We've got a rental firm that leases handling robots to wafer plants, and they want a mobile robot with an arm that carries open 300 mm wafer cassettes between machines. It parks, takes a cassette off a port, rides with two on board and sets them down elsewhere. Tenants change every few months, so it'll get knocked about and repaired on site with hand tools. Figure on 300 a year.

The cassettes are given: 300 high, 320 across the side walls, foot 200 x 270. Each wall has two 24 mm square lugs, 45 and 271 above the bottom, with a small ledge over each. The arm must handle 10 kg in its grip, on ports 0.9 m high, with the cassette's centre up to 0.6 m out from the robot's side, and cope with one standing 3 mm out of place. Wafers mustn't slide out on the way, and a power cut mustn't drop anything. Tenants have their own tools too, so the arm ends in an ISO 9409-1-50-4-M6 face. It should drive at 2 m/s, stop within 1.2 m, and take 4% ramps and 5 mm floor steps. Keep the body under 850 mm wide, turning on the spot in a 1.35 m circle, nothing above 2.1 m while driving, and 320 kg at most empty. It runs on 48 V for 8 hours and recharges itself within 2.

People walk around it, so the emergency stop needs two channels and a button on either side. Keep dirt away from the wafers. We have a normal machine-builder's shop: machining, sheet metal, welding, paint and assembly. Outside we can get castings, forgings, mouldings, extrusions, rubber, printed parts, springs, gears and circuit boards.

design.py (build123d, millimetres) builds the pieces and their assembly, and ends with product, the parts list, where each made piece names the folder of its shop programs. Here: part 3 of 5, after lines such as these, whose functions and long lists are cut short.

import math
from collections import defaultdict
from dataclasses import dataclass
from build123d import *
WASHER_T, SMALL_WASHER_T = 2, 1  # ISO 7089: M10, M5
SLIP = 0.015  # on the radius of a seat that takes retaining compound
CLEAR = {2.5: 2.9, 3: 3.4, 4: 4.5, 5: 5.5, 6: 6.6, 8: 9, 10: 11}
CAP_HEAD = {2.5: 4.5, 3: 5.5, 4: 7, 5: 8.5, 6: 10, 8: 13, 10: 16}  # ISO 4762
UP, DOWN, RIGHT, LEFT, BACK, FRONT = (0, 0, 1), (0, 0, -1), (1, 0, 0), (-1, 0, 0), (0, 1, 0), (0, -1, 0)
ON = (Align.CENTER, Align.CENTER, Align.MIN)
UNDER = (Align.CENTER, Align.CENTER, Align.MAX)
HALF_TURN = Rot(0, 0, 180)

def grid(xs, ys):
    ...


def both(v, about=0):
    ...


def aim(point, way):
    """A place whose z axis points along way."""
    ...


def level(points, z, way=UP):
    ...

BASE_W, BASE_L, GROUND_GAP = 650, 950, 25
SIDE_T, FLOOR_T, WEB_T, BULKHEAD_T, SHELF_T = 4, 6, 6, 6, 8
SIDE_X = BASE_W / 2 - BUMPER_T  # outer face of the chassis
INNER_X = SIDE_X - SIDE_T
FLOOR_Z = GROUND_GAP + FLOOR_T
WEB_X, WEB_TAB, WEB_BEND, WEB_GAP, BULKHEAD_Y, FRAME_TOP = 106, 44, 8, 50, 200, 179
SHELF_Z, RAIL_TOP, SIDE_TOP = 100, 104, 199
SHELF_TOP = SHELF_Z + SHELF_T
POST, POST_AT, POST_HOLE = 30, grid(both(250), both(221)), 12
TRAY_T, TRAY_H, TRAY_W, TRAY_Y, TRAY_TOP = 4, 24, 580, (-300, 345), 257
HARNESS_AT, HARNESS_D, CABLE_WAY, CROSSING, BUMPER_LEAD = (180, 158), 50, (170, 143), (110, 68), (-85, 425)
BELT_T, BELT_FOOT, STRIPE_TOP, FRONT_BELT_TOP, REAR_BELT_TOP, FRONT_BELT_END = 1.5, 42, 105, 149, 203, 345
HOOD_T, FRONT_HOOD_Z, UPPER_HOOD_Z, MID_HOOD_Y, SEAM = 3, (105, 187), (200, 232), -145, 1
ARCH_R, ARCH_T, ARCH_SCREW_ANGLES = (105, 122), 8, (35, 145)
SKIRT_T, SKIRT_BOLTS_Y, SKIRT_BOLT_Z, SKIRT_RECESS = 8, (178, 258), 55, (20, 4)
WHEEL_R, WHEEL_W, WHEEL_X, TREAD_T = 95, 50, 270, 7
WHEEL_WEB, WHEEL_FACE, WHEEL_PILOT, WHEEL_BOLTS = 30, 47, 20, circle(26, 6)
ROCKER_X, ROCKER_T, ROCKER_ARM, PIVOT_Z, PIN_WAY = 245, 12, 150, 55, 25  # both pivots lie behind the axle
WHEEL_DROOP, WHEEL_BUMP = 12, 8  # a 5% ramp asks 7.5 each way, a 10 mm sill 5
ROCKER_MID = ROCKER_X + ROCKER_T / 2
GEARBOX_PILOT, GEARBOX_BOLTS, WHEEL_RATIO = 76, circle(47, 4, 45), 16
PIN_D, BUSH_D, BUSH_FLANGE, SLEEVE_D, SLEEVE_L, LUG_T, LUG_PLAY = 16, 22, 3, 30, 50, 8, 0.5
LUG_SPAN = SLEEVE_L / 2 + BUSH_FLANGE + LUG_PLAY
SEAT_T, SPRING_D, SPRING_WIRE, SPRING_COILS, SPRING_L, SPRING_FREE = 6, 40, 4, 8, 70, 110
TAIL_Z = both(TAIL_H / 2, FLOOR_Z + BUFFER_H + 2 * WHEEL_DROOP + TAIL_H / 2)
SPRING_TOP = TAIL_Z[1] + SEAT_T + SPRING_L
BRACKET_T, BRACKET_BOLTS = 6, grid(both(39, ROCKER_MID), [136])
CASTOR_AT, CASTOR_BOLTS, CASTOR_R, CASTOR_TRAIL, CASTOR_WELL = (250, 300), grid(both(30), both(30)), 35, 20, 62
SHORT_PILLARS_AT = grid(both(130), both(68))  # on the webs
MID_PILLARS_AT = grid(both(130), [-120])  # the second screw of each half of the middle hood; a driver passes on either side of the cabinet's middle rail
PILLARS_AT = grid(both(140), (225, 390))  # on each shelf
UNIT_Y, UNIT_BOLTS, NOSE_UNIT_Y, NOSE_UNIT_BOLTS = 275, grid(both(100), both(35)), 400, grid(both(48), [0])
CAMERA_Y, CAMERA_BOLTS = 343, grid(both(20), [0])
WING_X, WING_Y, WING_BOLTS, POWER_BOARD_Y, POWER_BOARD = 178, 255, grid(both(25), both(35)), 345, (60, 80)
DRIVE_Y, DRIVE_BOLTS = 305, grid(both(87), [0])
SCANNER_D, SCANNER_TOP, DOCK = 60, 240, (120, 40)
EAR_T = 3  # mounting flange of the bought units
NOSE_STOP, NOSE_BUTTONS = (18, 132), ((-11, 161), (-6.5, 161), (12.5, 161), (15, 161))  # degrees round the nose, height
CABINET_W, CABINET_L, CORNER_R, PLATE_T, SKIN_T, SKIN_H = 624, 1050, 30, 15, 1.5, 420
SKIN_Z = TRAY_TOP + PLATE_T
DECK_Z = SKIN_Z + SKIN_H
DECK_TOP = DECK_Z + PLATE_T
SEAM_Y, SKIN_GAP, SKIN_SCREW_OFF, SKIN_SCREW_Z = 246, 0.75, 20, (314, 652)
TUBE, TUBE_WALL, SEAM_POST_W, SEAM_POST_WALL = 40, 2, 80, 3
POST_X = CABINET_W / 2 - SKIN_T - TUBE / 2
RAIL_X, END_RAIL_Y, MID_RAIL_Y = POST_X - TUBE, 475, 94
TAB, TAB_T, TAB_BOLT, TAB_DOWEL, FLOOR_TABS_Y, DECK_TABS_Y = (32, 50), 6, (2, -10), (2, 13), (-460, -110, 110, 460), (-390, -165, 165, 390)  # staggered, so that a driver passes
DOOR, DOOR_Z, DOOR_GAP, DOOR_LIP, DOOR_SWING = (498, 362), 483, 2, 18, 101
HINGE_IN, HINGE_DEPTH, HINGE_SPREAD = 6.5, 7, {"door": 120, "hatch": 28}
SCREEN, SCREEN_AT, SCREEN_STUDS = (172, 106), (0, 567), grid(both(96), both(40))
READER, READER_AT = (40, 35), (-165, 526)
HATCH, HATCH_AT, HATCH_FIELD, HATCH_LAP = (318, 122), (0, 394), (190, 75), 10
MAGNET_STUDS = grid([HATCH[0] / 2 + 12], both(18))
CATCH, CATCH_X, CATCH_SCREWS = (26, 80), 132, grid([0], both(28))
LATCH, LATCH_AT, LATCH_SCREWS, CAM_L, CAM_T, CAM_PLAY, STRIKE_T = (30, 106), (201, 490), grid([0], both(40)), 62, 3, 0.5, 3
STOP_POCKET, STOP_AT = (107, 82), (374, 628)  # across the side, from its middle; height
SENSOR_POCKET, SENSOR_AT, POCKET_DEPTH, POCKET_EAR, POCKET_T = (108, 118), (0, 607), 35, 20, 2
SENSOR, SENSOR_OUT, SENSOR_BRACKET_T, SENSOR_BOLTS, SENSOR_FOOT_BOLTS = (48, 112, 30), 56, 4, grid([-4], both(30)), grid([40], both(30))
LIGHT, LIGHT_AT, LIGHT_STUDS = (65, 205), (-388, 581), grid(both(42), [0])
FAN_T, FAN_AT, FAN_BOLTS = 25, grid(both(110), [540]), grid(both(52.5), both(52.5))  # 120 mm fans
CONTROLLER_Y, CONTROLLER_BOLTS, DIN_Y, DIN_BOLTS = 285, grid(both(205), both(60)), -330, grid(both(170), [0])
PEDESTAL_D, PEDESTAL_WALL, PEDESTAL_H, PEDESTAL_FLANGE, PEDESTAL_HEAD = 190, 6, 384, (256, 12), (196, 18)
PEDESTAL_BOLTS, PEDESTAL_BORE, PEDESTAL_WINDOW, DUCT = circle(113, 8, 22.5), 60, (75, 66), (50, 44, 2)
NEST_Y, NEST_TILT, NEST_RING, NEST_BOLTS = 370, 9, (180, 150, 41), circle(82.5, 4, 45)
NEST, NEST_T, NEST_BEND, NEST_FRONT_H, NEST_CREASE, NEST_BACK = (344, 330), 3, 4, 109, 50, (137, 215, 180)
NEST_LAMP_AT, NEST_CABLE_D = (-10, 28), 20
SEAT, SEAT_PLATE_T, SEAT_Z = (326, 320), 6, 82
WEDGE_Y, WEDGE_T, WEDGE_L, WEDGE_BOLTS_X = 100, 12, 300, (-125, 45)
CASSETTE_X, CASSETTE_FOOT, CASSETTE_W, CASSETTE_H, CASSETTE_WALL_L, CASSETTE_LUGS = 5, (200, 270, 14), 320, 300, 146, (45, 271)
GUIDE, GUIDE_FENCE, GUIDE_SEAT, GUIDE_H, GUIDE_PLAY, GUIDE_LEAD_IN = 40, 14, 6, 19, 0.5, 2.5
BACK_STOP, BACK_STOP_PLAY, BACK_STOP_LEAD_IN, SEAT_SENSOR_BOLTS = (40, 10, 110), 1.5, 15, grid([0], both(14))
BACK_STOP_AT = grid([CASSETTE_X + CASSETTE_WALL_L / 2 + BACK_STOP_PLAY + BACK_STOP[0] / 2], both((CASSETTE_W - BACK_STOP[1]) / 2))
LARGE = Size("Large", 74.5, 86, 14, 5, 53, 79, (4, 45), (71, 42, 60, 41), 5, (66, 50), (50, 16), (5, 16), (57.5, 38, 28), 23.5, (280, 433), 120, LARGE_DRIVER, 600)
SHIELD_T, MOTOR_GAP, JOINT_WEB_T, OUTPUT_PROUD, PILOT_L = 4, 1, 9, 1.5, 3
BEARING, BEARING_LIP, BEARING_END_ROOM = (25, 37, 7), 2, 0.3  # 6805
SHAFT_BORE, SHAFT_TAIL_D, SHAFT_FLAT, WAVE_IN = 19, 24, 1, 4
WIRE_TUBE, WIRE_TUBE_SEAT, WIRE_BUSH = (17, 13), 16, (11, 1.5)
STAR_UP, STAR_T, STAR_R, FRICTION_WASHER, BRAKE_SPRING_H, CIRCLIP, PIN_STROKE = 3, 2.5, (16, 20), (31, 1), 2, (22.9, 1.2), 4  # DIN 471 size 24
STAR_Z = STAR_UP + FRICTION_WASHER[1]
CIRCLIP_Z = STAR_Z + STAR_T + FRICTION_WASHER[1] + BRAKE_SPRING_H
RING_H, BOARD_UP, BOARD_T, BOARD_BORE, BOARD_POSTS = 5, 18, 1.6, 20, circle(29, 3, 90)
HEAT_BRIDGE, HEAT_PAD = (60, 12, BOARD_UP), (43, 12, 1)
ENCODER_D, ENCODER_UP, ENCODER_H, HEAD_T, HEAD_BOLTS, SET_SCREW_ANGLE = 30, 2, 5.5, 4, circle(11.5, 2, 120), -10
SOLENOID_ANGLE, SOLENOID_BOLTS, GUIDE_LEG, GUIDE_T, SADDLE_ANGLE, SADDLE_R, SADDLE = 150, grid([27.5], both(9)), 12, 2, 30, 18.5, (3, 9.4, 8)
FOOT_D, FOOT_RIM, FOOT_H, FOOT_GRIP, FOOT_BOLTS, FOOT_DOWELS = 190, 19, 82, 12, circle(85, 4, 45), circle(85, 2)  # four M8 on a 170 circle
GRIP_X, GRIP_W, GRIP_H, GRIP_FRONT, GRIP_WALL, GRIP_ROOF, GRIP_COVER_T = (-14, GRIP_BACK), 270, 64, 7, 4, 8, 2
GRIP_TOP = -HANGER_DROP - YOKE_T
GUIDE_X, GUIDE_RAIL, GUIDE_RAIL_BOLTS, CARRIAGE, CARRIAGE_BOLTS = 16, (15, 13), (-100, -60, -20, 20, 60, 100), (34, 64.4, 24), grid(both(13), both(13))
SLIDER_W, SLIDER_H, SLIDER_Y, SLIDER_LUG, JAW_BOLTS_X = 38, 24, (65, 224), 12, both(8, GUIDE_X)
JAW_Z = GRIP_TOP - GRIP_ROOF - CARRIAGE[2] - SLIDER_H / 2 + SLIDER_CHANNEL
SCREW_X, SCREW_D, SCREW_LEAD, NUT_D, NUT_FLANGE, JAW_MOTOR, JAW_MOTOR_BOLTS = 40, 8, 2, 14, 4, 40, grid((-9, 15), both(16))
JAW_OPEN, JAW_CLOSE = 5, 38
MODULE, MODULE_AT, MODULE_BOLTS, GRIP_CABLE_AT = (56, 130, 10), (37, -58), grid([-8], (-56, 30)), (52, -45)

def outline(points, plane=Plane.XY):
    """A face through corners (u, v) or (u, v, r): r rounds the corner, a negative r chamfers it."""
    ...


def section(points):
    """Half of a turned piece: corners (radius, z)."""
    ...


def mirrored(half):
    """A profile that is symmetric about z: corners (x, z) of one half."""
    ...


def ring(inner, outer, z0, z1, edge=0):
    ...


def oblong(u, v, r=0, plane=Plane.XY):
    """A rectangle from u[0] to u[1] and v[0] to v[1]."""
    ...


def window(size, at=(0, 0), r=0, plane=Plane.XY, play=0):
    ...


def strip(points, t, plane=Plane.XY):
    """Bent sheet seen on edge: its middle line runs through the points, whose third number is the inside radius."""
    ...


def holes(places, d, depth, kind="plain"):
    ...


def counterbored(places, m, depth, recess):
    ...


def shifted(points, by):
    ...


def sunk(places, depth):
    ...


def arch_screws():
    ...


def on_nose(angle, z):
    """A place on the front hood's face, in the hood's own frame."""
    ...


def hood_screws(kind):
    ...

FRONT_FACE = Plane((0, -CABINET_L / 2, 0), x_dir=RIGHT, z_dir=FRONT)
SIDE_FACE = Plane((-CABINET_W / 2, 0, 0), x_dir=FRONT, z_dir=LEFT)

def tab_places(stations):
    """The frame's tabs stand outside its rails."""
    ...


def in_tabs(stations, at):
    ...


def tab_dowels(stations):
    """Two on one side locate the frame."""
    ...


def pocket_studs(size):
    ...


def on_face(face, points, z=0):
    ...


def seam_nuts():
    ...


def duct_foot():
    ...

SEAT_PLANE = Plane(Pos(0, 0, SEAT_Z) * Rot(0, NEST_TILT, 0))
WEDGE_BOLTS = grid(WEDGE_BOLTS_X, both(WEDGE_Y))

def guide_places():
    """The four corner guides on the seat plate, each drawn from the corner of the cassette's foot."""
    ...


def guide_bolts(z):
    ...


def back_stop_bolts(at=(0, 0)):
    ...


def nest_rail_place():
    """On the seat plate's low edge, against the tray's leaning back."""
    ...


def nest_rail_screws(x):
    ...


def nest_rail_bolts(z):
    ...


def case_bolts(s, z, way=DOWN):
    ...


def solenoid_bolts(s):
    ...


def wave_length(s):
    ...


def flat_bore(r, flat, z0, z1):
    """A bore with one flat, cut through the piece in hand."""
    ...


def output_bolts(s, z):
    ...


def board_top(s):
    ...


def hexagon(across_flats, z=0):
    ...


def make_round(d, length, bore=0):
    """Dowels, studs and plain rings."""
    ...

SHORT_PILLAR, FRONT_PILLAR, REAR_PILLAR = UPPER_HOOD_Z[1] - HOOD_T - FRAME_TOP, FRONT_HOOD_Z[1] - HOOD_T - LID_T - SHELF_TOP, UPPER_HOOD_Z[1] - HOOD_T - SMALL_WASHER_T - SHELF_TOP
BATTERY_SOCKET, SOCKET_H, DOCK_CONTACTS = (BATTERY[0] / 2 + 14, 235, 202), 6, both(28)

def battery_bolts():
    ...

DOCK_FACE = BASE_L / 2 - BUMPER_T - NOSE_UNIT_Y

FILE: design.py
def make_stop_button(height):
    """Mushroom head for a 22 mm hole."""
    with BuildPart() as button:
        revolve(section([(0, -14), (11, -14), (11, 0), (15, 0), (15, height - 11), (18, height - 10), (18, height - 3, 3), (8, height), (0, height)]))
    return button.part


def make_contact_block_22():
    """Ring nut and two-channel contact block behind a stop button."""
    with BuildPart() as block:
        Cylinder(15, 14, align=UNDER)
        extrude(window((30, 30), r=2, plane=Plane.XY.offset(-14)), -26)
        holes(level([(0, 0)], 0), 22, 14)
    return block.part


def make_fitting(d, face, r, proud):
    """A button, lamp or reader with a threaded barrel."""
    with BuildPart() as fitting:
        extrude(window(face, r=r), proud)
        Cylinder(d / 2, 20, align=UNDER)
    return fitting.part


def make_flush_unit(face, r, flange, body, studs):
    """Screen or light: its face fills the cut-out, its flange lies behind the sheet."""
    with BuildPart() as unit:
        extrude(window(face, r=r, plane=Plane.XY.offset(-SKIN_T)), SKIN_T + 0.5)
        extrude(window(flange, r=3, plane=Plane.XY.offset(-SKIN_T)), -EAR_T)
        extrude(window(body[:2], r=3), -body[2])
        holes(level(studs, -SKIN_T), CLEAR[4], EAR_T)
    return unit.part


def make_side_sensor():
    with BuildPart() as sensor:
        extrude(window(SENSOR[:2], r=18), SENSOR[2])
        fillet(sensor.faces().sort_by(Axis.Z)[-1].edges(), 4)
        holes(level(grid([0], (-32, 0, 32)), SENSOR[2]), 14, 1)
        holes(level(SENSOR_BOLTS, 0, DOWN), 4, 8)
    return sensor.part


def make_fan():
    with BuildPart() as fan:
        extrude(window((120, 120), r=6), -FAN_T)
        holes(level([(0, 0)], 0), 114, FAN_T)
        with Locations((0, 0, -2)):
            Cylinder(22, 23, align=UNDER)
        with Locations((0, 0, -12)), PolarLocations(37, 7), Locations(Rot(35, 0, 0)):
            Box(36, 26, 1.5)
        with Locations((0, 0, -23.5)):
            Box(116, 6, 3)
        holes(level(FAN_BOLTS, 0), 4, FAN_T)  # drawn tapped; the screws form their own thread
    return fan.part


def make_fan_guard():
    with BuildPart() as guard:
        revolve([ring(r, r + 1.5, 1, 2.5) for r in range(7, 60, 7)])
        with PolarLocations(0, 2, 45, 180):
            Box(150, 3, 1.5, align=ON)
        with Locations(*FAN_BOLTS):
            Cylinder(5, 1.5, align=ON)
        holes(level(FAN_BOLTS, 1.5), CLEAR[4], 1.5)
    return guard.part


def make_grommet(hole, t):
    r = hole / 2
    with BuildPart() as grommet:
        revolve(section([(r - 3, 2), (r + 2, 2, 1), (r + 2, 0), (r, 0), (r, -t), (r + 1, -t), (r + 1, -t - 2, -1), (r - 3, -t - 2)]))
    return grommet.part


def make_hinge_leaf():
    """Concealed hinge, the half on the skin; z is its axis and y points into the cabinet."""
    face = SKIN_T - HINGE_DEPTH
    with BuildPart() as leaf:
        extrude(outline([(2, 0), (2, 14), (-15, 14), (-15, face + 3), (-27, face + 3), (-27, face), (-12, face), (-12, 11), (-2, 11), (-2, 0)]), 20)
        revolve(section([(0, -22), (3.5, -22), (3.5, -20.1), (2, -20.1), (2, 0), (4, 0), (4, 20), (0, 20)]))
    return leaf.part


def make_hinge_knuckle():
    with BuildPart() as knuckle:
        with Locations((0, 0, -20)):
            Cylinder(4, 19.9, align=ON)
        extrude(oblong((0, 30), (SKIN_T - HINGE_DEPTH, -1), 0, Plane.XY.offset(-20)), 19.9)
        holes(level([(0, 0)], 0), 4.1, 20)
    return knuckle.part


CAM_Z = -SKIN_T - STRIKE_T - CAM_PLAY


def make_latch_body():
    with BuildPart() as body:
        extrude(window(LATCH, r=5), 9)
        Cylinder(11, -CAM_Z - 0.2, align=UNDER)
        holes(level([(0, 0)], 9), 12.1, 20)
        holes(level([(0, 0)], 9), 20.2, 6)
        extrude(oblong((-1.5, 13.5), (-1.5, 13.5), 0, Plane.XY.offset(3)), 4, mode=Mode.SUBTRACT)  # quarter-turn stop
        holes(level(LATCH_SCREWS, 0, DOWN), 4, 7)
    return body.part


def make_latch_spindle():
    with BuildPart() as spindle:
        revolve(section([(0, CAM_Z), (6, CAM_Z), (6, 3.1), (10, 3.1), (10, 9), (0, 9)]))
        extrude(oblong((0, 13), both(1.5), 0, Plane.XY.offset(3.1)), 3.8)
        extrude(window((4, 19), r=1, plane=Plane.XY.offset(9)), 5)
        extrude(window((8, 8), plane=Plane.XY.offset(CAM_Z)), 0.1 - CAM_T)
        holes(level([(0, 0)], CAM_Z - CAM_T, DOWN), 5, 12)
    return spindle.part


def make_magnet_catch():
    """Drawn from the middle of the hatch. It lies behind the door's sheet and laps the flap's free edge."""
    x = MAGNET_STUDS[0][0]
    with BuildPart() as catch:
        extrude(oblong((x - 8, x + 8), both(25), 3, Plane.XY.offset(-SKIN_T)), -EAR_T)
        extrude(oblong((x - 26, x + 8), both(11), 2, Plane.XY.offset(-SKIN_T)), -12)
        holes(level(MAGNET_STUDS, -SKIN_T), CLEAR[4], EAR_T)
    return catch.part


def make_hatch_pull():
    with BuildPart() as pull:
        extrude(window(CATCH, r=3), 7)
        extrude(window((14, 40), r=3, plane=Plane.XY.offset(2)), 5, mode=Mode.SUBTRACT)
        holes(level(CATCH_SCREWS, 0, DOWN), 4, 6)
    return pull.part


def make_din_rail():
    """EN 60715 top-hat rail, 35 x 7.5."""
    with BuildPart() as rail:
        extrude(strip([(-17.5, 7), (-13, 7, 0.2), (-13, 0.5, 0.2), (13, 0.5, 0.2), (13, 7, 0.2), (17.5, 7)], 1, Plane.YZ), DIN_BOLTS[-1][0] + 12, both=True)
        holes(level(DIN_BOLTS, 1), CLEAR[5], 1)
    return rail.part


def make_din_unit(width, height):
    with BuildPart() as unit:
        extrude(outline([(-48, 4), (-16, 4), (-16, 6.5), (-17.5, 6.5), (-17.5, 7.5), (17.5, 7.5), (17.5, 6.5), (16, 6.5), (16, 4), (48, 4), (48, height - 25), (25, height - 25), (25, height, 2), (-25, height, 2), (-25, height - 25), (-48, height - 25)], Plane.YZ), width / 2, both=True)
    return unit.part


DIN_UNITS = {"Safety relay": (-130, 45, 110), "Arm contactor": (-75, 45, 90), "Converter": (0, 85, 120), "Network switch": (70, 35, 100), "Fuse holder": (115, 36, 75)}  # place, width, height


def make_seat_sensor():
    with BuildPart() as sensor:
        extrude(window((14, 36), r=2), -EAR_T)
        extrude(window((14, 20), r=2), -30)
        holes(level(SEAT_SENSOR_BOLTS, 0), CLEAR[3], EAR_T)
    return sensor.part


def make_cassette():
    """Open cassette for 25 wafers of 300 mm, its mouth toward -x."""
    foot, half, wall_x = CASSETTE_FOOT[2], CASSETTE_W / 2, CASSETTE_WALL_L / 2
    corners = [(-165, 75, 140), (-wall_x, half, 4), (wall_x, half, 2), (wall_x, half - 13, 2), (128, 95, 55)]
    inside = [(-wall_x, half - 3), (-wall_x, half - 16), (10, half - 16), (wall_x, half - 34), (wall_x, half - 3)]
    with BuildPart() as cassette:
        extrude(window(CASSETTE_FOOT[:2], r=6), foot)
        extrude(window(CASSETTE_FOOT[:2], r=6, play=-10), foot, mode=Mode.SUBTRACT)
        for z in (foot, CASSETTE_H - 8):
            extrude(outline(corners + [(x, -y, r) for x, y, r in corners[::-1]], Plane.XY.offset(z)), 8)
        for side in (1, -1):
            extrude(outline([(x, side * y) for x, y in inside], Plane.XY.offset(foot)), CASSETTE_H - foot)
            face = Plane((0, side * (half - 3), 0), x_dir=(-side, 0, 0), z_dir=(0, side, 0))
            extrude([oblong(both(3, x), (foot, CASSETTE_H), 0, face) for x in (3 - wall_x, -36, 36, wall_x - 3)], 3)
            extrude([window((24, 24), (0, z), 3, face) for z in CASSETTE_LUGS], 8)
            extrude([window((44, 5), (0, z + 15), 0, face) for z in CASSETTE_LUGS], 10)
            extrude([window((10, 10), (0, z), 2, face.offset(8)) for z in CASSETTE_LUGS], -6, mode=Mode.SUBTRACT)
            extrude(window((12, 30), (0, CASSETTE_H / 2), 5, face), -40, mode=Mode.SUBTRACT)
        with Locations(*[(-10, 0, 38 + 10 * k) for k in range(25)]):
            Cylinder(151.5, 5, mode=Mode.SUBTRACT)
        extrude(strip([(-wall_x - 2, half - 5), (-162, 73, 135), (-162, -73, 135), (-wall_x - 2, 5 - half)], 4, Plane.XY.offset(CASSETTE_H)), 8)
        with Locations(*[Pos(0, 0, CASSETTE_H) * Rot(0, 0, a) for a in both(50, 180)]):
            Box(200, 16, 8, align=(Align.MIN, Align.CENTER, Align.MIN), mode=Mode.SUBTRACT)
    return cassette.part


def make_reducer_case(s):
    """Flexspline and the outer ring of the crossed roller bearing, drawn from the front face."""
    outer, length, race, cup = s.reducer
    with BuildPart() as case:
        revolve(section([(race, 0), (outer - 0.02, 0), (outer - 0.02, length, -0.3), (cup - 1, length), (cup - 1, WAVE_IN), (cup, WAVE_IN), (cup, length - 1), (race, length - 1)]))
        places = case_bolts(s, 0)
        holes(places, CLEAR[s.bolt], length)
        holes(places, CAP_HEAD[s.bolt] + 0.3, s.bolt + 0.5)
    return case.part


def make_reducer_output(s):
    """Circular spline and the bearing's inner ring."""
    _, length, race, cup = s.reducer
    with BuildPart() as output:
        revolve(ring(cup + 0.3, race - 0.04, -OUTPUT_PROUD, length - 1.2))
        holes(output_bolts(s, -OUTPUT_PROUD), s.bolt, 12)
    return output.part


def make_wave_generator(s):
    with BuildPart() as wave:
        revolve(section([(0, 0), (s.reducer[3] - 1.05, 0), (s.reducer[3] - 1.05, 10), (14.3, 10), (14.3, wave_length(s)), (0, wave_length(s))]))
        flat_bore(BEARING[0] / 2 + 0.02, BEARING[0] / 2 - SHAFT_FLAT + 0.03, 0, wave_length(s))
    return wave.part


def make_stator(s):
    outer, bore, length = s.stator
    with BuildPart() as stator:
        revolve(section([(bore + 1, 0, 2), (outer - 3.5, 0, 2), (outer - 3.5, 4), (outer, 4), (outer, length), (bore, length), (bore, 4), (bore + 1, 4)]))
    return stator.part


def make_encoder_ring():
    with BuildPart() as encoder:
        revolve(section([(0, 0), (14.5, 0), (14.5, 1.5), (18, 1.5), (18, RING_H), (0, RING_H)]))
        flat_bore(SHAFT_TAIL_D / 2 + 0.03, SHAFT_TAIL_D / 2 - SHAFT_FLAT + 0.05, 0, RING_H)
    return encoder.part


def ring_screw(r):
    return aim((r, 0, ENCODER_H / 2), RIGHT)


def make_output_ring():
    """Inductive, so the motor ring's field doesn't disturb it."""
    with BuildPart() as encoder:
        revolve(ring(WIRE_TUBE_SEAT / 2 + 0.02, ENCODER_D / 2, 0, ENCODER_H))
        holes([ring_screw(ENCODER_D / 2)], 3, 8)
    return encoder.part


def make_encoder_head():
    with BuildPart() as head:
        revolve(ring(WIRE_TUBE_SEAT / 2 + 0.5, ENCODER_D / 2, -HEAD_T, 0))
        holes(level(HEAD_BOLTS, 0), 2.5, HEAD_T)
    return head.part


def make_set_screw():
    with BuildPart() as screw:
        revolve(section([(0, -6), (1.5, -6, -0.35), (1.5, 0), (0, 0)]))
        extrude(hexagon(1.5), -2, mode=Mode.SUBTRACT)
    return screw.part


def make_shaft_seal(size):
    bore, outside, width = size[0] / 2 - 0.04, size[1] / 2 + 0.04, size[2]
    with BuildPart() as seal:
        revolve(section([(bore + 0.5, 0), (outside, 0, -0.3), (outside, width, -0.3), (bore + 0.5, width), (bore, width * 0.6), (bore, width * 0.4)]))
    return seal.part


def make_circlip():
    with BuildPart() as clip:
        revolve(ring(CIRCLIP[0] / 2, 14.5, 0, CIRCLIP[1]))
        extrude(oblong((0, 20), both(1)), CIRCLIP[1], mode=Mode.SUBTRACT)
    return clip.part


def make_brake_spring():
    """Nested wave spring at its working height, 0.8 under its free one; drawn as a plain ring."""
    return make_round(FRICTION_WASHER[0], BRAKE_SPRING_H, SHAFT_TAIL_D + 0.4)


def make_wire_bush():
    """Drawn from the tube's end."""
    bore, flange, shank = WIRE_BUSH[0] / 2, WIRE_BUSH[1], WIRE_TUBE[1] / 2 + 0.03
    with BuildPart() as bush:
        revolve(section([(bore, -6, 0.4), (shank, -6, -0.3), (shank, 0), (7.8, 0), (7.8, flange), (bore, flange, 2)]))
    return bush.part


def make_cable_tie(wire):
    """Drawn on the cable guide, round its saddle and the wires."""
    width, height = both(SADDLE[1] / 2), (GUIDE_LEG, GUIDE_LEG + GUIDE_T + SADDLE[2] + wire)
    with BuildPart() as tie:
        extrude(oblong(both(SADDLE[1] / 2 + 0.8), (height[0] - 0.8, height[1] + 0.8), 0.8, Plane.YZ), 1.25, both=True)
        extrude(oblong(width, height, 0, Plane.YZ), 1.25, both=True, mode=Mode.SUBTRACT)
    return tie.part


def make_heat_pad():
    with BuildPart() as pad:  # 0.2 of it is squeezed
        Box(*HEAT_PAD[:2], HEAT_PAD[2] + 0.2, align=ON)
    return pad.part


PIN_AT = aim((STAR_R[1] + 0.6, 0, STAR_Z + STAR_T / 2), RIGHT)


def make_solenoid():
    """Drawn on the joint's axis."""
    x = SOLENOID_BOLTS[0][0]
    with BuildPart() as solenoid:
        extrude(oblong((STAR_R[1] + 2, 38), both(6), 1), 11)
        extrude(oblong(both(3, x), both(12), 2), 2)
        revolve(PIN_AT * section([(0, 0), (2.05, 0), (2.05, 10 - PIN_STROKE), (3.1, 10 - PIN_STROKE), (3.1, 12), (0, 12)]), Axis(PIN_AT.position, RIGHT), mode=Mode.SUBTRACT)
        holes(level(SOLENOID_BOLTS, 2), CLEAR[2.5], 2)
    return solenoid.part


def make_brake_pin():
    """Pulled back against its spring, as under power."""
    with BuildPart() as pin:
        revolve(section([(0, 0), (2, 0, -0.3), (2, 10), (3, 10), (3, 12), (0, 12)]))
    return pin.part


def rail_flank(play):
    x, z = GUIDE_RAIL[0] / 2 + play, -GUIDE_RAIL[1] - play
    return [(x, -6), (x - 1.5, -7.5), (x - 1.5, -9), (x, -10.5), (x, z)]


def make_guide_rail():
    with BuildPart() as rail:
        extrude(mirrored([(GUIDE_RAIL[0] / 2, 0), *rail_flank(0)]), GRIP_W / 2 - GRIP_WALL - 1, both=True)
        holes(level(grid([0], GUIDE_RAIL_BOLTS), 0), 4, 8)
    return rail.part


def make_carriage():
    width, length, height = CARRIAGE
    with BuildPart() as carriage:
        extrude(mirrored([(width / 2, -height), (width / 2, -3), (GUIDE_RAIL[0] / 2 + 0.05, -3), *rail_flank(0.05)]), length / 2, both=True)
        holes(level(CARRIAGE_BOLTS, -height, DOWN), 4, 5)
    return carriage.part


JAW_MOTOR_L, JAW_MOTOR_TOP = 2 * (SLIDER_Y[0] - NUT_FLANGE - JAW_CLOSE), GRIP_TOP - GRIP_ROOF - JAW_Z


def make_jaw_motor():
    """40 mm servo on a foot that stands beside the rail; the lead screw is its shaft."""
    with BuildPart() as motor:
        extrude(window((JAW_MOTOR, JAW_MOTOR), r=-4, plane=Plane.XZ), JAW_MOTOR_L / 2, both=True)
        extrude(oblong((JAW_MOTOR_BOLTS[0][0] - 5, JAW_MOTOR / 2), both(JAW_MOTOR_L / 2)), JAW_MOTOR_TOP)
        revolve(outline([(0, -30), (SCREW_D / 2 + 0.03, -30), (SCREW_D / 2 + 0.03, -16.1), (11.2, -16.1), (11.2, 16.1), (SCREW_D / 2 + 0.03, 16.1), (SCREW_D / 2 + 0.03, 30), (0, 30)]), Axis.Y, mode=Mode.SUBTRACT)
        holes(level(JAW_MOTOR_BOLTS, JAW_MOTOR_TOP), 4, 9)
    return motor.part


def make_jaw_screw():
    """Tr8x2, right-handed on one side of the rotor and left-handed on the other."""
    with BuildPart() as screw:
        Cylinder(SCREW_D / 2, 2 * (SLIDER_Y[0] + SLIDER_LUG + JAW_OPEN + 6))
        Cylinder(11, 32)
    return screw.part


def make_jaw_nut():
    with BuildPart() as nut:
        revolve(section([(SCREW_D / 2 + 0.03, -NUT_FLANGE), (11, -NUT_FLANGE), (11, 0), (NUT_D / 2 - 0.025, 0), (NUT_D / 2 - 0.025, SLIDER_LUG, -0.5), (SCREW_D / 2 + 0.03, SLIDER_LUG)]))
    return nut.part


def make_gripper_module():
    with BuildPart() as module:
        extrude(window(MODULE[:2], r=4), MODULE[2])
        counterbored(level(MODULE_BOLTS, MODULE[2]), 3, MODULE[2], 4)
    return module.part


# ---------------------------------------------------------------- Where each copy stands, what it belongs to, and how it gets there
PLACES, BODIES, JOINS, JOINTS, COUPLES, DRIVES, STOPS, SPRINGS, WHEELS, CABLES = defaultdict(list), defaultdict(list), [], [], [], [], [], [], [], []
SCREW_NAMES = {"ISO4762": "Cap screw", "ISO7380": "Button screw", "ISO10642": "Countersunk screw"}
CAP, BUTTON, SUNK = SCREW_NAMES  # the screws of the ABS caps and hoods have a dry nylon patch; every other screw in a metal thread goes in with medium threadlocker
HERE = Location()


def point(frame, *xyz):
    return [round(v, 3) for v in (frame * Pos(*xyz)).position]


def heading(frame, way=UP):
    return [round(v, 6) for v in ((frame * Pos(*way)).position - frame.position).normalized()]


class Stage:
    """A run of assembly steps, with places and ways given in one frame."""

    def __init__(self, name, body="chassis", frame=HERE):
        self.name, self.body, self.frame, self.steps = name, body, frame, []

    def place(self, piece, at=HERE, body=None):
        PLACES[piece].append(self.frame * at)
        copy = f"{piece}-{len(PLACES[piece])}"
        BODIES[body or self.body].append(copy)
        return copy

    def step(self, copies, way=UP, travel=120, then=(), **words):
        if then:
            words = {"path": [[round(v * travel, 3) for v in heading(self.frame, way)], *map(list, then)]}
        self.steps.append({"put": copies, **(words or {"from": heading(self.frame, way), "travel": travel})} if self.steps else {"put": copies})

    def put(self, piece, at=HERE, way=UP, travel=120, body=None, join=(), **words):
        """One copy; join is the kind of join and the copies that it is made to."""
        copy = self.place(piece, at, body)
        self.step([copy], way, travel, **words)
        JOINS.extend([copy, other, join[0]] for other in join[1:])
        return copy

    def each(self, piece, places, travel, body=None, join=(), side=UP, then=()):
        """Copies that come in along their own axes."""
        by_way = defaultdict(list)
        for at in places:
            by_way[tuple(heading(at, side))].append(copy := self.place(piece, at, body))
            JOINS.extend([copy, other, join[0]] for other in join[1:])
        for way, copies in by_way.items():
            self.step(copies, way, travel, then)
        return sum(by_way.values(), [])

    def screws(self, standard, m, length, places, body=None, then=(), lift=12):
        return self.each(f"{SCREW_NAMES[standard]} M{m}x{length}", places, length + lift, body, then=then)

    def studs(self, places, sheet, body=None):
        self.each("Clinch stud", [at * Rot(180, 0, 0) for at in places], 20, body, ("press", sheet), DOWN)

    def nuts(self, places, depth, body=None):
        self.each("Nut M4", [at * Pos(0, 0, -depth) * Rot(180, 0, 0) for at in places], 15, body)

    def fitting(self, piece, nut, at, panel, body=None, then=()):
        """A barrel through a panel, and its nut from behind."""
        self.each(piece, [at], 40, body)
        self.each(nut, [at * Pos(0, 0, -panel) * (HERE if nut == "Contact block" else Rot(180, 0, 0))], 25, body, side=DOWN if nut == "Contact block" else UP, then=then)

    def add(self, group, way=UP, travel=300):
        self.steps.append({"group": group.name, "steps": group.steps})
        self.step(["@" + group.name], way, travel)


def hinge(name, on, moves, frame, way=UP, **words):
    JOINTS.append({"name": name, "type": "hinge", "on": on, "moves": moves, "at": point(frame, 0, 0, 0), "axis": heading(frame, way), **words})


ENDS = {"rear": HERE, "front": HALF_TURN}
SIDES = {"left": HERE, "right": HALF_TURN}
ALONGSIDE = Plane((0, 0, 0), x_dir=BACK, z_dir=RIGHT).location  # x along the carrier, y up, z outward
DRIVE_AT = Pos(-WING_X, DRIVE_Y, SHELF_TOP) * Rot(0, 0, 90)

def weld_chassis(line):
    """MIG fillets, stitched."""
    floor = line.put("Chassis floor", Pos(0, 0, GROUND_GAP))
    walls = [line.put("Bulkhead", turn * Plane((0, BULKHEAD_Y + BULKHEAD_T, FLOOR_Z), x_dir=RIGHT, z_dir=FRONT).location, join=("weld", floor), travel=200) for turn in ENDS.values()]
    for x in [x for mid in both(ROCKER_MID) for x in both(LUG_SPAN + LUG_T / 2, mid)]:
        line.put("Pivot lug", HALF_TURN * ALONGSIDE * Pos(-ROCKER_ARM, PIVOT_Z, x - LUG_T / 2), join=("weld", floor, walls[0]), travel=200)
    webs = [line.put("Battery web", turn * Pos(WEB_X, 0, FLOOR_Z), join=("weld", floor, *walls), travel=200) for turn in SIDES.values()]
    line.put("Battery tray", Pos(0, 0, SHELF_TOP), join=("weld", *webs, *walls), travel=200)
    rails, nuts = [], []
    for (end, turn), wall in zip(ENDS.items(), walls):
        shelf = line.put("Castor shelf", turn * Pos(0, 0, SHELF_Z), join=("weld", wall), travel=200)
        for x, y in POST_AT[1::2]:
            line.put("Chassis post", turn * Pos(x, y, SHELF_TOP), join=("weld", shelf, wall), travel=200)
        for x, way in ((INNER_X, 1), (-SIDE_X, -1)):
            plate = line.put(f"{end.title()} side plate", turn * ALONGSIDE * Pos(0, 0, x), heading(turn, (way, 0, 0)), join=("weld", floor, wall, shelf))
            nuts.append((plate, [turn * aim((way * SIDE_X, y, SKIRT_BOLT_Z), (way, 0, 0)) for y in SKIRT_BOLTS_Y]))
        rails.append(line.put("Nose rail", turn * Pos(0, 0, GROUND_GAP), heading(turn, BACK), 200, join=("weld", floor, shelf)))
    for plate, places in nuts:
        line.each("Rivet nut", places, 20, join=("crimp", plate))
    return rails


def fit_wheel_drive(line, side, turn):
    """The two sides mirror each other, so that driving and braking load both wheels alike."""
    arm, wheel, motor, way = f"{side} rocker", f"{side} wheel", f"{side} wheel rotor", heading(turn, RIGHT)[0]
    axle = turn * ALONGSIDE * Pos(0, WHEEL_R, 0)
    pivot, tail = axle * Pos(way * ROCKER_ARM, PIVOT_Z - WHEEL_R, ROCKER_MID), Pos(way * ROCKER_MID, -ROCKER_ARM, 0) * HALF_TURN
    outward, inward = heading(axle), heading(axle, DOWN)
    droop = line.put("Rubber buffer", tail * Pos(0, 0, FLOOR_Z), travel=200)
    drive = Stage(f"{side} drive", arm)
    rocker = drive.put("Rocker", HALF_TURN * ALONGSIDE * Pos(0, WHEEL_R, -way * ROCKER_MID - ROCKER_T / 2))
    sleeve = drive.put("Rocker sleeve", pivot, outward, 60, join=("weld", rocker))
    seat = drive.put("Spring seat", tail * Pos(0, 0, TAIL_Z[1]), join=("weld", rocker))
    drive.each("Pivot bush", [pivot * Rot(a, 0, 0) * Pos(0, 0, SLEEVE_L / 2) for a in (0, 180)], 30, join=("press", sleeve))
    case, rotor, output = [drive.place(piece, axle * Pos(0, 0, ROCKER_X), body) for piece, body in (("Wheel gear motor", arm), ("Wheel motor rotor", motor), ("Wheel gearbox output", wheel))]
    drive.step([case, rotor, output], inward)
    drive.screws(CAP, 6, 20, [axle * at for at in level(GEARBOX_BOLTS, ROCKER_X + ROCKER_T)])
    line.add(drive, UP, 260)
    line.put("Pivot pin", pivot * Pos(0, 0, LUG_SPAN + LUG_T) * Rot(180, 0, 0), outward, 130)
    line.put("Pin clip", pivot * Pos(0, 0, -LUG_SPAN - LUG_T - 1.62) * Rot(0, 0, -90), UP, 200)
    spring = line.put("Rocker spring", tail * Pos(0, 0, SPRING_TOP - SPRING_L), travel=200)
    top = Stage(f"{side} spring bracket")
    top.put("Spring bracket", tail * Pos(0, 0, SPRING_TOP))
    bump = top.put("Rubber buffer", tail * Pos(0, 0, SPRING_TOP) * Rot(180, 0, 0), DOWN, 70)
    line.add(top, UP, 150)
    line.screws(CAP, 6, 12, [aim((way * x, BRACKET_T - BULKHEAD_Y, z), BACK) for x, z in BRACKET_BOLTS], then=[(0, 65, 0), (0, 0, 150)])
    tyre = Stage(f"{side} wheel with tread", wheel, axle * Pos(0, 0, WHEEL_X))
    tread = tyre.put("Tread", join=("overmould", tyre.put("Wheel hub")))
    line.add(tyre, outward, 100)
    line.screws(CAP, 8, 20, [axle * at for at in level(WHEEL_BOLTS, WHEEL_X + WHEEL_FACE - 8)], wheel)
    low, high = (round(math.degrees(travel / ROCKER_ARM), 1) for travel in (-WHEEL_DROOP, WHEEL_BUMP))
    hinge(arm, "chassis", arm, Pos(pivot.position), LEFT, range=[low, high])  # it droops only where the floor dips
    hinge(wheel, arm, wheel, axle * Pos(0, 0, WHEEL_X), UP if side == "left" else DOWN)
    hinge(motor, arm, motor, axle * Pos(0, 0, ROCKER_X - 35), UP if side == "left" else DOWN)
    STOPS.extend([{"joint": arm, "at": high, "between": [seat, bump]}, {"joint": arm, "at": low, "between": [rocker, droop]}])
    SPRINGS.append({"copy": spring, "from": [arm, point(tail, 0, 0, SPRING_TOP - SPRING_L)], "to": ["chassis", point(tail, 0, 0, SPRING_TOP)]})
    COUPLES.append({"follows": motor, "drive": wheel, "ratio": WHEEL_RATIO, "between": [rotor, output], "unit": True})
    DRIVES.append({"joint": wheel, "by": [case, rotor], "rated": 19, "peak": 57, "speed": 1206, "brake": True})  # 1.27 N m at 3200 rpm: 2 m/s
    WHEELS.append([wheel, tread])


def fit_castor(line, k, x, y):
    at, fork, wheel = Pos(x, y, SHELF_Z), f"castor {k} swivel", f"castor {k} wheel"
    axle = at * aim((0, CASTOR_TRAIL, CASTOR_R - SHELF_Z), RIGHT)
    copies = [line.place("Castor plate", at), line.place("Castor fork", at, fork), line.place("Castor wheel", axle, wheel)]
    line.step(copies, DOWN, 110)
    line.screws(CAP, 8, 16, [at * place for place in level(CASTOR_BOLTS, SHELF_T)])
    hinge(fork, "chassis", fork, at * Pos(0, 0, -12))
    hinge(wheel, fork, wheel, axle)
    WHEELS.append([wheel, copies[2]])


def fit_unit(line, piece, at, bolts, m, length):
    line.put(piece, at, travel=200)
    line.screws(CAP, m, length, [at * place for place in level(bolts, EAR_T)])


def build_carrier():
    line = Stage("carrier")
    rails = weld_chassis(line)
    for k, (x, y) in enumerate(grid(both(CASTOR_AT[0]), both(CASTOR_AT[1])), 1):
        fit_castor(line, k, x, y)
    for side, turn in SIDES.items():
        fit_wheel_drive(line, side, turn)
    line.each("Short hood pillar", level(SHORT_PILLARS_AT + MID_PILLARS_AT, FRAME_TOP), 40)
    front, rear = (turn * Pos(0, 0, SHELF_TOP) for turn in (HALF_TURN, HERE))
    line.put("Floor camera", front * Pos(0, CAMERA_Y, -SHELF_T), DOWN, 100)
    line.screws(CAP, 4, 16, [front * at for at in level(shifted(CAMERA_BOLTS, (0, CAMERA_Y)), 0)])
    fit_unit(line, "Navigation computer", front * Pos(0, UNIT_Y), UNIT_BOLTS, 5, 10)
    fit_unit(line, "Laser scanner", front * Pos(0, NOSE_UNIT_Y), NOSE_UNIT_BOLTS, 5, 10)
    fit_unit(line, "Sounder", front * Pos(WING_X, WING_Y), WING_BOLTS[::3], 4, 10)
    fit_unit(line, "Wheel drive", DRIVE_AT, DRIVE_BOLTS, 5, 10)
    fit_unit(line, "Main contactor", rear * Pos(WING_X, WING_Y), WING_BOLTS[::3], 4, 10)
    line.put("Battery", way=BACK, travel=620)  # it is changed this way, with the rear belt, the rear hood and the charging block off
    line.screws(CAP, 6, 10, battery_bolts())
    dock = rear * Pos(0, NOSE_UNIT_Y)
    block = line.put("Charging block", dock)
    line.each("Charging contact", [dock * Plane((x, DOCK_FACE, DOCK[1] / 2), x_dir=LEFT, z_dir=BACK).location for x in DOCK_CONTACTS], 40, join=("press", block))
    line.screws(CAP, 5, 10, [dock * at for at in level(NOSE_UNIT_BOLTS, EAR_T)])
    wing = rear * Pos(WING_X, POWER_BOARD_Y)
    line.each("Board pillar", [wing * at for at in level(WING_BOLTS, 0)], 30)
    line.put("Power board", wing * Pos(0, 0, BOARD_UP))
    line.screws(CAP, 3, 6, [wing * at for at in level(WING_BOLTS, BOARD_UP + BOARD_T)])
    line.each("Front hood pillar", [front * at for at in level(PILLARS_AT, 0)], 40)
    line.put("Hood lid", front * Pos(0, 0, FRONT_PILLAR))
    for piece, z in (("Washer M5", 0), ("Rear hood pillar", SMALL_WASHER_T)):
        line.each(piece, [rear * at for at in level(PILLARS_AT[1::2], z)], 40)
    hood = Stage("front hood with its buttons", frame=HALF_TURN * Pos(0, 0, FRONT_HOOD_Z[0]))
    hood.put("Front hood")
    hood.fitting("Carrier stop button", "Contact block", on_nose(*NOSE_STOP), HOOD_T + 0.2)
    for at in NOSE_BUTTONS:
        hood.fitting("Push button", "Panel nut M16", on_nose(*at), HOOD_T + 0.1)
    line.add(hood, FRONT, 350)
    for kind, turn, (z0, z1) in (("front", HALF_TURN, FRONT_HOOD_Z), ("middle", HALF_TURN, UPPER_HOOD_Z), ("rear", HERE, UPPER_HOOD_Z)):
        for name in {"front": (), "middle": ("Left middle hood", "Right middle hood"), "rear": ("Rear hood",)}[kind]:
            line.put(name, turn * Pos(0, 0, z0), *((BACK, 500) if kind == "rear" else ()))
        line.screws(BUTTON, 5, 10, [turn * at for at in level(hood_screws(kind), z1 + 0.1 * (kind == "middle"))])  # forming leaves the middle hood's crown 0.1 high
    for (end, turn), rail in zip(ENDS.items(), rails):
        line.put(f"{end.title()} belt", turn, heading(turn, BACK), 480)
        line.put("Bumper edge", turn * Pos(0, 0, GROUND_GAP), heading(turn, BACK), 160, join=("glue", rail))
    for turn in SIDES.values():
        side = turn * ALONGSIDE * Pos(0, 0, SIDE_X)
        line.put("Wheel arch", side, heading(side), 40)
        line.screws(SUNK, 4, 12, [side * at for at in level(arch_screws(), ARCH_T)])
        for way in (1, -1):
            line.put("Skirt", side * Pos(way * sum(SKIRT_BOLTS_Y) / 2, 0, BELT_T), heading(side), 40)
            line.screws(BUTTON, 5, 16, [side * Pos(way * y, SKIRT_BOLT_Z, BELT_T + SKIRT_T - SKIRT_RECESS[1]) for y in SKIRT_BOLTS_Y])
    line.put("Top tray", Pos(0, 0, TRAY_TOP))
    return line


def weld_frame():
    """Square tube, MIG welded in a jig; the tabs are drilled afterwards."""
    frame, nuts = Stage("cabinet frame"), []
    low, high, span = SKIN_Z + TUBE / 2, DECK_Z - TUBE / 2, 2 * RAIL_X - TUBE
    along = lambda x, z: Pos(x, END_RAIL_Y + TUBE / 2, z) * Rot(90, 0, 0)
    across = lambda y, z: Pos(-span / 2, y, z) * Rot(0, 90, 0)
    stations = both(END_RAIL_Y) + both(MID_RAIL_Y)
    rails = [frame.put("Bottom rail", along(-RAIL_X, low))]
    ties = [frame.put("Cross rail", across(y, low), join=("weld", rails[0])) for y in stations]
    rails.append(frame.put("Bottom rail", along(RAIL_X, low), join=("weld", *ties)))
    posts = [[frame.put("Frame post", Pos(x, y, low + TUBE / 2), join=("weld", rail)) for y in both(END_RAIL_Y)] for x, rail in zip(both(RAIL_X), rails)]
    centre = [frame.put("Frame post", Pos(0, y, low + TUBE / 2), join=("weld", tie)) for y, tie in zip(stations[2:], ties[2:])]
    tops = [frame.put("Top rail", along(x, high), join=("weld", *pair)) for x, pair in zip(both(RAIL_X), posts)]
    for y, under in zip(stations, [[], [], centre[:1], centre[1:]]):
        frame.put("Cross rail", across(y, high), join=("weld", *tops, *under))
    for turn, rail, top in zip(SIDES.values(), rails, tops):
        for y in both(SEAM_Y):
            at = turn * Pos(-POST_X, y, SKIN_Z)
            nuts.append((frame.put("Seam post", at, heading(turn, LEFT), join=("weld", rail, top)), [at * place for place in seam_nuts()]))
    for piece, stations, z, pair in (("Floor tab", FLOOR_TABS_Y, SKIN_Z, rails), ("Deck tab", DECK_TABS_Y, DECK_Z, tops)):
        for tab in tab_places(stations):
            frame.put(piece, tab * Pos(0, 0, z), heading(tab, RIGHT), 50, join=("weld", pair[tab.position.X > 0]))
    for post, places in nuts:
        frame.each("Rivet nut", places, 20, join=("crimp", post))
    return frame


def fit_pocket(line, piece, size, at, skin):
    studs = [at * Pos(x, y) for x, y in pocket_studs(size)]
    line.studs(studs, skin)
    pocket = line.put(piece, at * Pos(0, 0, -SKIN_T), heading(at, DOWN), 50)
    line.nuts(studs, SKIN_T + POCKET_T)
    return pocket


def fit_on_studs(line, piece, at, studs, sheet, flange, body=None):
    studs = [at * Pos(x, y) for x, y in studs]
    line.studs(studs, sheet, body)
    copy = line.put(piece, at, heading(at, DOWN), 50, body)
    line.nuts(studs, SKIN_T + flange, body)
    return copy


def hang(line, piece, body, opening, at, sheet, on):
    """A leaf on two concealed hinges at the left edge of its opening in the sheet. It opens until it meets that edge."""
    axis, knuckles = Pos(at[0] + DOOR_GAP + HINGE_IN - opening[0] / 2, HINGE_DEPTH - CABINET_L / 2, at[1]), []
    for z in both(HINGE_SPREAD[body]):
        line.step(pair := [line.place("Hinge leaf", axis * Pos(0, 0, z), on), line.place("Hinge knuckle", axis * Pos(0, 0, z), body)], BACK, 30)
        JOINS.append([pair[0], sheet, "weld"])
        knuckles.append(pair[1])
    copy = line.put(piece, FRONT_FACE.location * Pos(*at if body == "hatch" else (0, 0)), FRONT, 60, body, ("weld", *knuckles))
    STOPS.append({"joint": body, "at": DOOR_SWING, "between": [copy, sheet]})
    return copy, axis


def fit_door(line, skin):
    face = FRONT_FACE.location
    strike = line.put("Door strike", face * Pos(DOOR[0] / 2 + 6, LATCH_AT[1], -SKIN_T), BACK, 20, join=("weld", skin))
    door, door_axis = hang(line, "Door", "door", DOOR, (0, DOOR_Z), skin, "chassis")
    hatch, hatch_axis = hang(line, "Hatch", "hatch", HATCH, HATCH_AT, door, "door")
    line.put("Hatch field", face * Pos(*HATCH_AT, -SKIN_T), BACK, 30, "hatch", ("weld", hatch))
    fit_on_studs(line, "Touch screen", face * Pos(*SCREEN_AT), SCREEN_STUDS, door, EAR_T, "door")
    catch = fit_on_studs(line, "Magnetic catch", face * Pos(*HATCH_AT), MAGNET_STUDS, door, EAR_T, "door")
    pull, latch = face * Pos(*HATCH_AT) * Pos(CATCH_X, 0), face * Pos(*LATCH_AT)
    line.put("Hatch pull", pull, FRONT, 30, "hatch")
    line.screws(BUTTON, 4, 6, [pull * at for at in level(CATCH_SCREWS, -SKIN_T, DOWN)], "hatch")
    line.fitting("Card reader", "Panel nut M22", face * Pos(*READER_AT), SKIN_T, "door")
    line.step(pair := [line.place("Latch body", latch, "door"), line.place("Latch spindle", latch, "latch")], FRONT, 30)
    line.screws(BUTTON, 4, 6, [latch * at for at in level(LATCH_SCREWS, -SKIN_T, DOWN)], "door")
    line.put("Latch cam", latch * Pos(0, 0, CAM_Z), BACK, 30, "latch")
    line.screws(BUTTON, 5, 10, [latch * aim((0, 0, CAM_Z - CAM_T), DOWN)], "latch")
    hinge("door", "chassis", "door", door_axis, DOWN, range=[0, DOOR_SWING], after={"latch": 90}, holds_by="hand")
    hinge("hatch", "door", "hatch", hatch_axis, DOWN, range=[0, DOOR_SWING], holds_by="hand")
    hinge("latch", "door", "latch", latch, range=[0, 90], holds_by=pair)
    STOPS.extend([{"joint": "door", "at": 0, "between": [door, strike]}, {"joint": "hatch", "at": 0, "between": [hatch, catch]}, *[{"joint": "latch", "at": a, "between": pair} for a in (0, 90)]])


def build_cabinet(line):
    floor = line.put("Cabinet floor", Pos(0, 0, TRAY_TOP))
    line.each("Washer M10", level(POST_AT, SKIN_Z), 30)
    line.screws(CAP, 10, 40, level(POST_AT, SKIN_Z + WASHER_T))
    line.each("Frame dowel", level(tab_dowels(FLOOR_TABS_Y), SKIN_Z - 9), 30, join=("press", floor))
    line.put("Harness sleeve", Pos(*HARNESS_AT, TRAY_TOP - TRAY_T), travel=30, join=("press", floor))
    for turn in ENDS.values():
        line.put("Cabinet edge", turn * Pos(0, CABINET_L / 2, TRAY_TOP), heading(turn, BACK), 160, join=("glue", floor))
    fit_unit(line, "Arm controller", Pos(0, CONTROLLER_Y, SKIN_Z), CONTROLLER_BOLTS, 5, 12)
    rail = line.put("DIN rail", Pos(0, DIN_Y, SKIN_Z))
    line.screws(BUTTON, 5, 10, level(shifted(DIN_BOLTS, (0, DIN_Y)), SKIN_Z + 1))
    for piece, (x, _, _) in DIN_UNITS.items():
        line.put(piece, Pos(x, DIN_Y, SKIN_Z), RIGHT, 500, join=("clamp", rail))  # a sprung clip on its foot
    line.add(weld_frame(), UP, 250)
    line.screws(CAP, 8, 20, level(in_tabs(FLOOR_TABS_Y, TAB_BOLT), SKIN_Z + TAB_T))
    top = Stage("deck with its dowels")
    deck = top.put("Deck", Pos(0, 0, DECK_Z))
    top.each("Frame dowel", level(tab_dowels(DECK_TABS_Y), DECK_Z - 7), 30, join=("press", deck), side=DOWN)
    line.add(top)
    for turn in SIDES.values():
        line.screws(CAP, 6, 14, [turn * at for at in level(in_tabs(DECK_TABS_Y, TAB_BOLT)[: len(DECK_TABS_Y)], DECK_Z - TAB_T, DOWN)], then=[point(turn, 120, 0, 0)])


def close_cabinet(line):
    for end, turn in (("front", HERE), ("rear", HALF_TURN)):
        near, far = turn * SIDE_FACE.location, turn * HALF_TURN * SIDE_FACE.location
        wrap = Stage(f"{end} skin with its fittings")
        skin = wrap.put(f"{end.title()} skin", turn)
        if end == "front":
            fit_door(wrap, skin)
        for at in on_face(FRONT_FACE, FAN_AT * (end == "rear")):
            wrap.put("Fan", turn * at * Pos(0, 0, -SKIN_T), FRONT, 50)
            wrap.screws(BUTTON, 4, 10, [turn * at * Pos(x, y) for x, y in FAN_BOLTS])
            guard = turn * at * aim((0, 0, -SKIN_T - FAN_T), DOWN)
            wrap.put("Fan guard", guard, FRONT, 50)
            wrap.screws(BUTTON, 4, 10, [guard * place for place in level(FAN_BOLTS, 1.5)])
        fit_pocket(wrap, "Stop pocket", STOP_POCKET, near * Pos(*STOP_AT), skin)
        fit_on_studs(wrap, "Signal light", far * Pos(*LIGHT_AT), LIGHT_STUDS, skin, EAR_T)
        line.add(wrap, heading(turn, FRONT), 300)
        line.screws(BUTTON, 5, 12, [face * Pos(way * (SEAM_Y + SKIN_SCREW_OFF), z) for face, way in ((near, 1), (far, -1)) for z in SKIN_SCREW_Z])
        line.fitting("Cabinet stop button", "Contact block", near * Pos(*STOP_AT, -SKIN_T - POCKET_DEPTH), POCKET_T, then=[point(turn, 0, STOP_AT[0], 0), point(turn, -200, 0, 0)])
    for side, turn in SIDES.items():
        face = turn * SIDE_FACE.location
        panel, pocket = Stage(f"side skin {side}"), face * Pos(*SENSOR_AT)
        recess = fit_pocket(panel, "Sensor pocket", SENSOR_POCKET, pocket, panel.put("Side skin", face))
        panel.put("Grommet", pocket * Pos(0, 0, -SKIN_T - POCKET_DEPTH), heading(face), 20, join=("snap", recess))
        eye = Stage(f"side sensor {side}", frame=pocket)
        eye.put("Sensor bracket", Pos(0, 0, -SKIN_T - POCKET_DEPTH))
        eye.put("Side sensor", Pos(0, 0, SENSOR_OUT - SENSOR[2]), travel=30)
        eye.screws(BUTTON, 4, 10, level(SENSOR_BOLTS, SENSOR_OUT - SENSOR[2] - SENSOR_BRACKET_T, DOWN))
        panel.add(eye, heading(face), 60)
        panel.screws(BUTTON, 4, 6, [pocket * at for at in level(SENSOR_FOOT_BOLTS, -SKIN_T - POCKET_DEPTH - POCKET_T, DOWN)])
        line.add(panel, heading(face), 100)
        line.screws(BUTTON, 5, 12, [face * Pos(x, z) for x, z in grid(both(SEAM_Y - SKIN_SCREW_OFF), SKIN_SCREW_Z)])


def fit_pedestal(line):
    """TIG welded; the head's holes are drilled afterwards."""
    post = Stage("pedestal", frame=Pos(0, 0, DECK_TOP + PEDESTAL_FLANGE[1]))
    flange = post.put("Pedestal flange", Pos(0, 0, -PEDESTAL_FLANGE[1]))
    tube = post.put("Pedestal tube", join=("weld", flange))
    chord = math.sqrt((PEDESTAL_D / 2 - PEDESTAL_WALL) ** 2 - ((PEDESTAL_WINDOW[0] + 5) / 2) ** 2)
    post.put("Pedestal panel", Plane((-chord, 0, PEDESTAL_H - PEDESTAL_WINDOW[1] / 2 - 4), x_dir=FRONT, z_dir=LEFT).location, join=("weld", tube))
    post.put("Pedestal duct", Pos(duct_foot(), 0, 0), RIGHT, join=("weld", tube, flange))
    head = post.put("Pedestal head", Pos(0, 0, PEDESTAL_H), join=("weld", tube))
    post.each("Foot dowel", level(FOOT_DOWELS, PEDESTAL_H + PEDESTAL_HEAD[1] - 10), 30, join=("press", head))
    line.add(post)
    line.screws(SUNK, 10, 25, level(PEDESTAL_BOLTS, DECK_TOP + PEDESTAL_FLANGE[1]))


def fit_nest(line, end, turn):
    at = turn * Pos(0, -NEST_Y, DECK_TOP + NEST_RING[2])
    seat, normal = at * SEAT_PLANE.location, heading(at * SEAT_PLANE.location)
    line.put("Nest ring", at * Pos(0, 0, -NEST_RING[2]))
    tray = Stage(f"{end} nest tray", frame=at)
    tray.put("Nest grommet", Pos(0, 0, NEST_T), travel=20, join=("snap", tray.put("Nest tray")))
    for y in both(WEDGE_Y):
        tray.put("Nest wedge", Pos(0, y, 0), travel=220)
    tray.screws(BUTTON, 5, 12, level(WEDGE_BOLTS, 0, DOWN))
    tray.fitting("Nest lamp", "Panel nut M16", Plane((NEST_LAMP_AT[0], NEST[1] / 2, NEST_LAMP_AT[1]), x_dir=LEFT, z_dir=BACK).location, NEST_T)
    line.add(tray)
    line.screws(CAP, 6, 55, [at * place for place in level(NEST_BOLTS, NEST_T)])
    plate = Stage(f"{end} nest seat", frame=seat)
    plate.put("Seat plate")
    guides = []
    for place in guide_places():
        guides.append(plate.put("Nest guide", place, travel=40))
        plate.screws(CAP, 4, 20, [place * bolt for bolt in guide_bolts(GUIDE_H - 5)])
    for x, y in BACK_STOP_AT:
        plate.put("Back stop", Pos(x, y, 0))
        plate.screws(CAP, 5, 16, level(back_stop_bolts((x, y)), -SEAT_PLATE_T, DOWN))
    plate.put("Nest rail", nest_rail_place())
    plate.screws(CAP, 4, 16, [nest_rail_place() * at for at in nest_rail_bolts(-SEAT_PLATE_T)])
    plate.put("Seat sensor", Pos(0, 0, -SEAT_PLATE_T), DOWN, 40)
    plate.screws(CAP, 3, 8, level(SEAT_SENSOR_BOLTS, -SEAT_PLATE_T - EAR_T, DOWN))
    line.add(plate, normal, 200)
    line.screws(SUNK, 5, 16, [seat * place for place in level(WEDGE_BOLTS, 0)])
    line.screws(BUTTON, 4, 10, [seat * nest_rail_place() * place for place in nest_rail_screws(NEST_T)])
    if end == "front":
        JOINTS.append({"name": "cassette", "type": "slide", "on": "chassis", "moves": "cassette", "at": point(seat, CASSETTE_X, 0, GUIDE_SEAT), "axis": normal, "range": [0, 120], "loose": True})  # it only lies there, and the jaws lift it
    load = {"body": "cassette"} if end == "front" else {"join": ("rests", *guides)}
    return lambda: line.put("Cassette", seat * Pos(CASSETTE_X, 0, GUIDE_SEAT), normal, 40, then=[[450 * v for v in heading(seat, LEFT)]], **load)


def fit_brake(unit, name, s, shaft):
    """If the pin drops at full speed, the star slips: the outstretched, loaded arm comes to rest within 20 degrees, and the pin bears 240 N."""
    rotor, star, pin, at = f"{name} rotor", f"{name} brake star", f"{name} brake pin", Pos(0, 0, s.web) * Rot(0, 0, SOLENOID_ANGLE)
    unit.put("Friction washer", Pos(0, 0, s.web + STAR_UP), body=rotor)
    wheel = unit.put("Brake star", Pos(0, 0, s.web + STAR_Z), body=star)
    washer = unit.put("Friction washer", Pos(0, 0, s.web + STAR_Z + STAR_T), body=rotor)
    unit.put(f"{s.name} brake spring", Pos(0, 0, s.web + CIRCLIP_Z - BRAKE_SPRING_H), body=rotor)
    unit.put("Circlip", Pos(0, 0, s.web + CIRCLIP_Z), body=rotor, join=("snap", shaft))
    unit.step(pair := [unit.place("Brake solenoid", at), unit.place("Brake pin", at * PIN_AT, pin)])
    unit.screws(CAP, 2.5, 6, sunk(solenoid_bolts(s), -2))
    hinge(star, rotor, star, unit.frame * Pos(0, 0, s.web + STAR_Z + STAR_T / 2), holds_by=[washer, wheel])
    JOINTS.append({"name": pin, "type": "slide", "on": unit.body, "moves": pin, "at": point(unit.frame * at * PIN_AT, 0, 0, 4), "axis": heading(unit.frame * at, LEFT), "range": [0, PIN_STROKE], "holds_by": pair})
    STOPS.extend({"joint": pin, "at": end, "between": pair} for end in (0, PIN_STROKE))


def fit_driver(unit, name, s, other):
    """Every lead is plugged, and the encoder's ring is held by a set screw, so the board can be changed."""
    driver, top = s.driver, board_top(s)
    unit.each("Board pillar", level([*BOARD_POSTS, *driver.props], s.web), 100)
    if driver.bridge:
        at = Pos(0, driver.bridge[0][1], s.web)
        bridge = unit.put("Heat bridge", at)
        unit.put("Heat pad", at * Pos(0, 0, BOARD_UP - HEAT_PAD[2]), join=("glue", bridge))
    unit.put(driver.name, Pos(0, 0, top - BOARD_T))
    unit.screws(CAP, 3, 25, level(driver.bridge, top))
    unit.screws(CAP, 3, 6, level(driver.props, top))
    at = Pos(0, 0, top + ENCODER_UP) * Rot(0, 0, SET_SCREW_ANGLE)
    unit.put("Output encoder ring", at, body=other)
    unit.each("Set screw", [at * ring_screw(WIRE_TUBE_SEAT / 2 - SLIP + 6)], 9, other)
    cover = Stage(f"{name} cable guide", unit.body, unit.frame * Pos(0, 0, top))
    guide = cover.put("Cable guide")
    cover.put("Encoder head", Pos(0, 0, GUIDE_LEG), DOWN, 30)
    cover.screws(CAP, 2.5, 5, level(HEAD_BOLTS, GUIDE_LEG + GUIDE_T))
    unit.add(cover, UP, 100)
    unit.screws(CAP, 3, 20, level(BOARD_POSTS, top + GUIDE_LEG + GUIDE_T))
    unit.put("Bus tie" if s is LARGE else "Wrist bus tie", Pos(0, 0, top) * Rot(0, 0, SADDLE_ANGLE) * Pos(SADDLE_R, 0, 0), join=("tie", guide), in_place="tied")
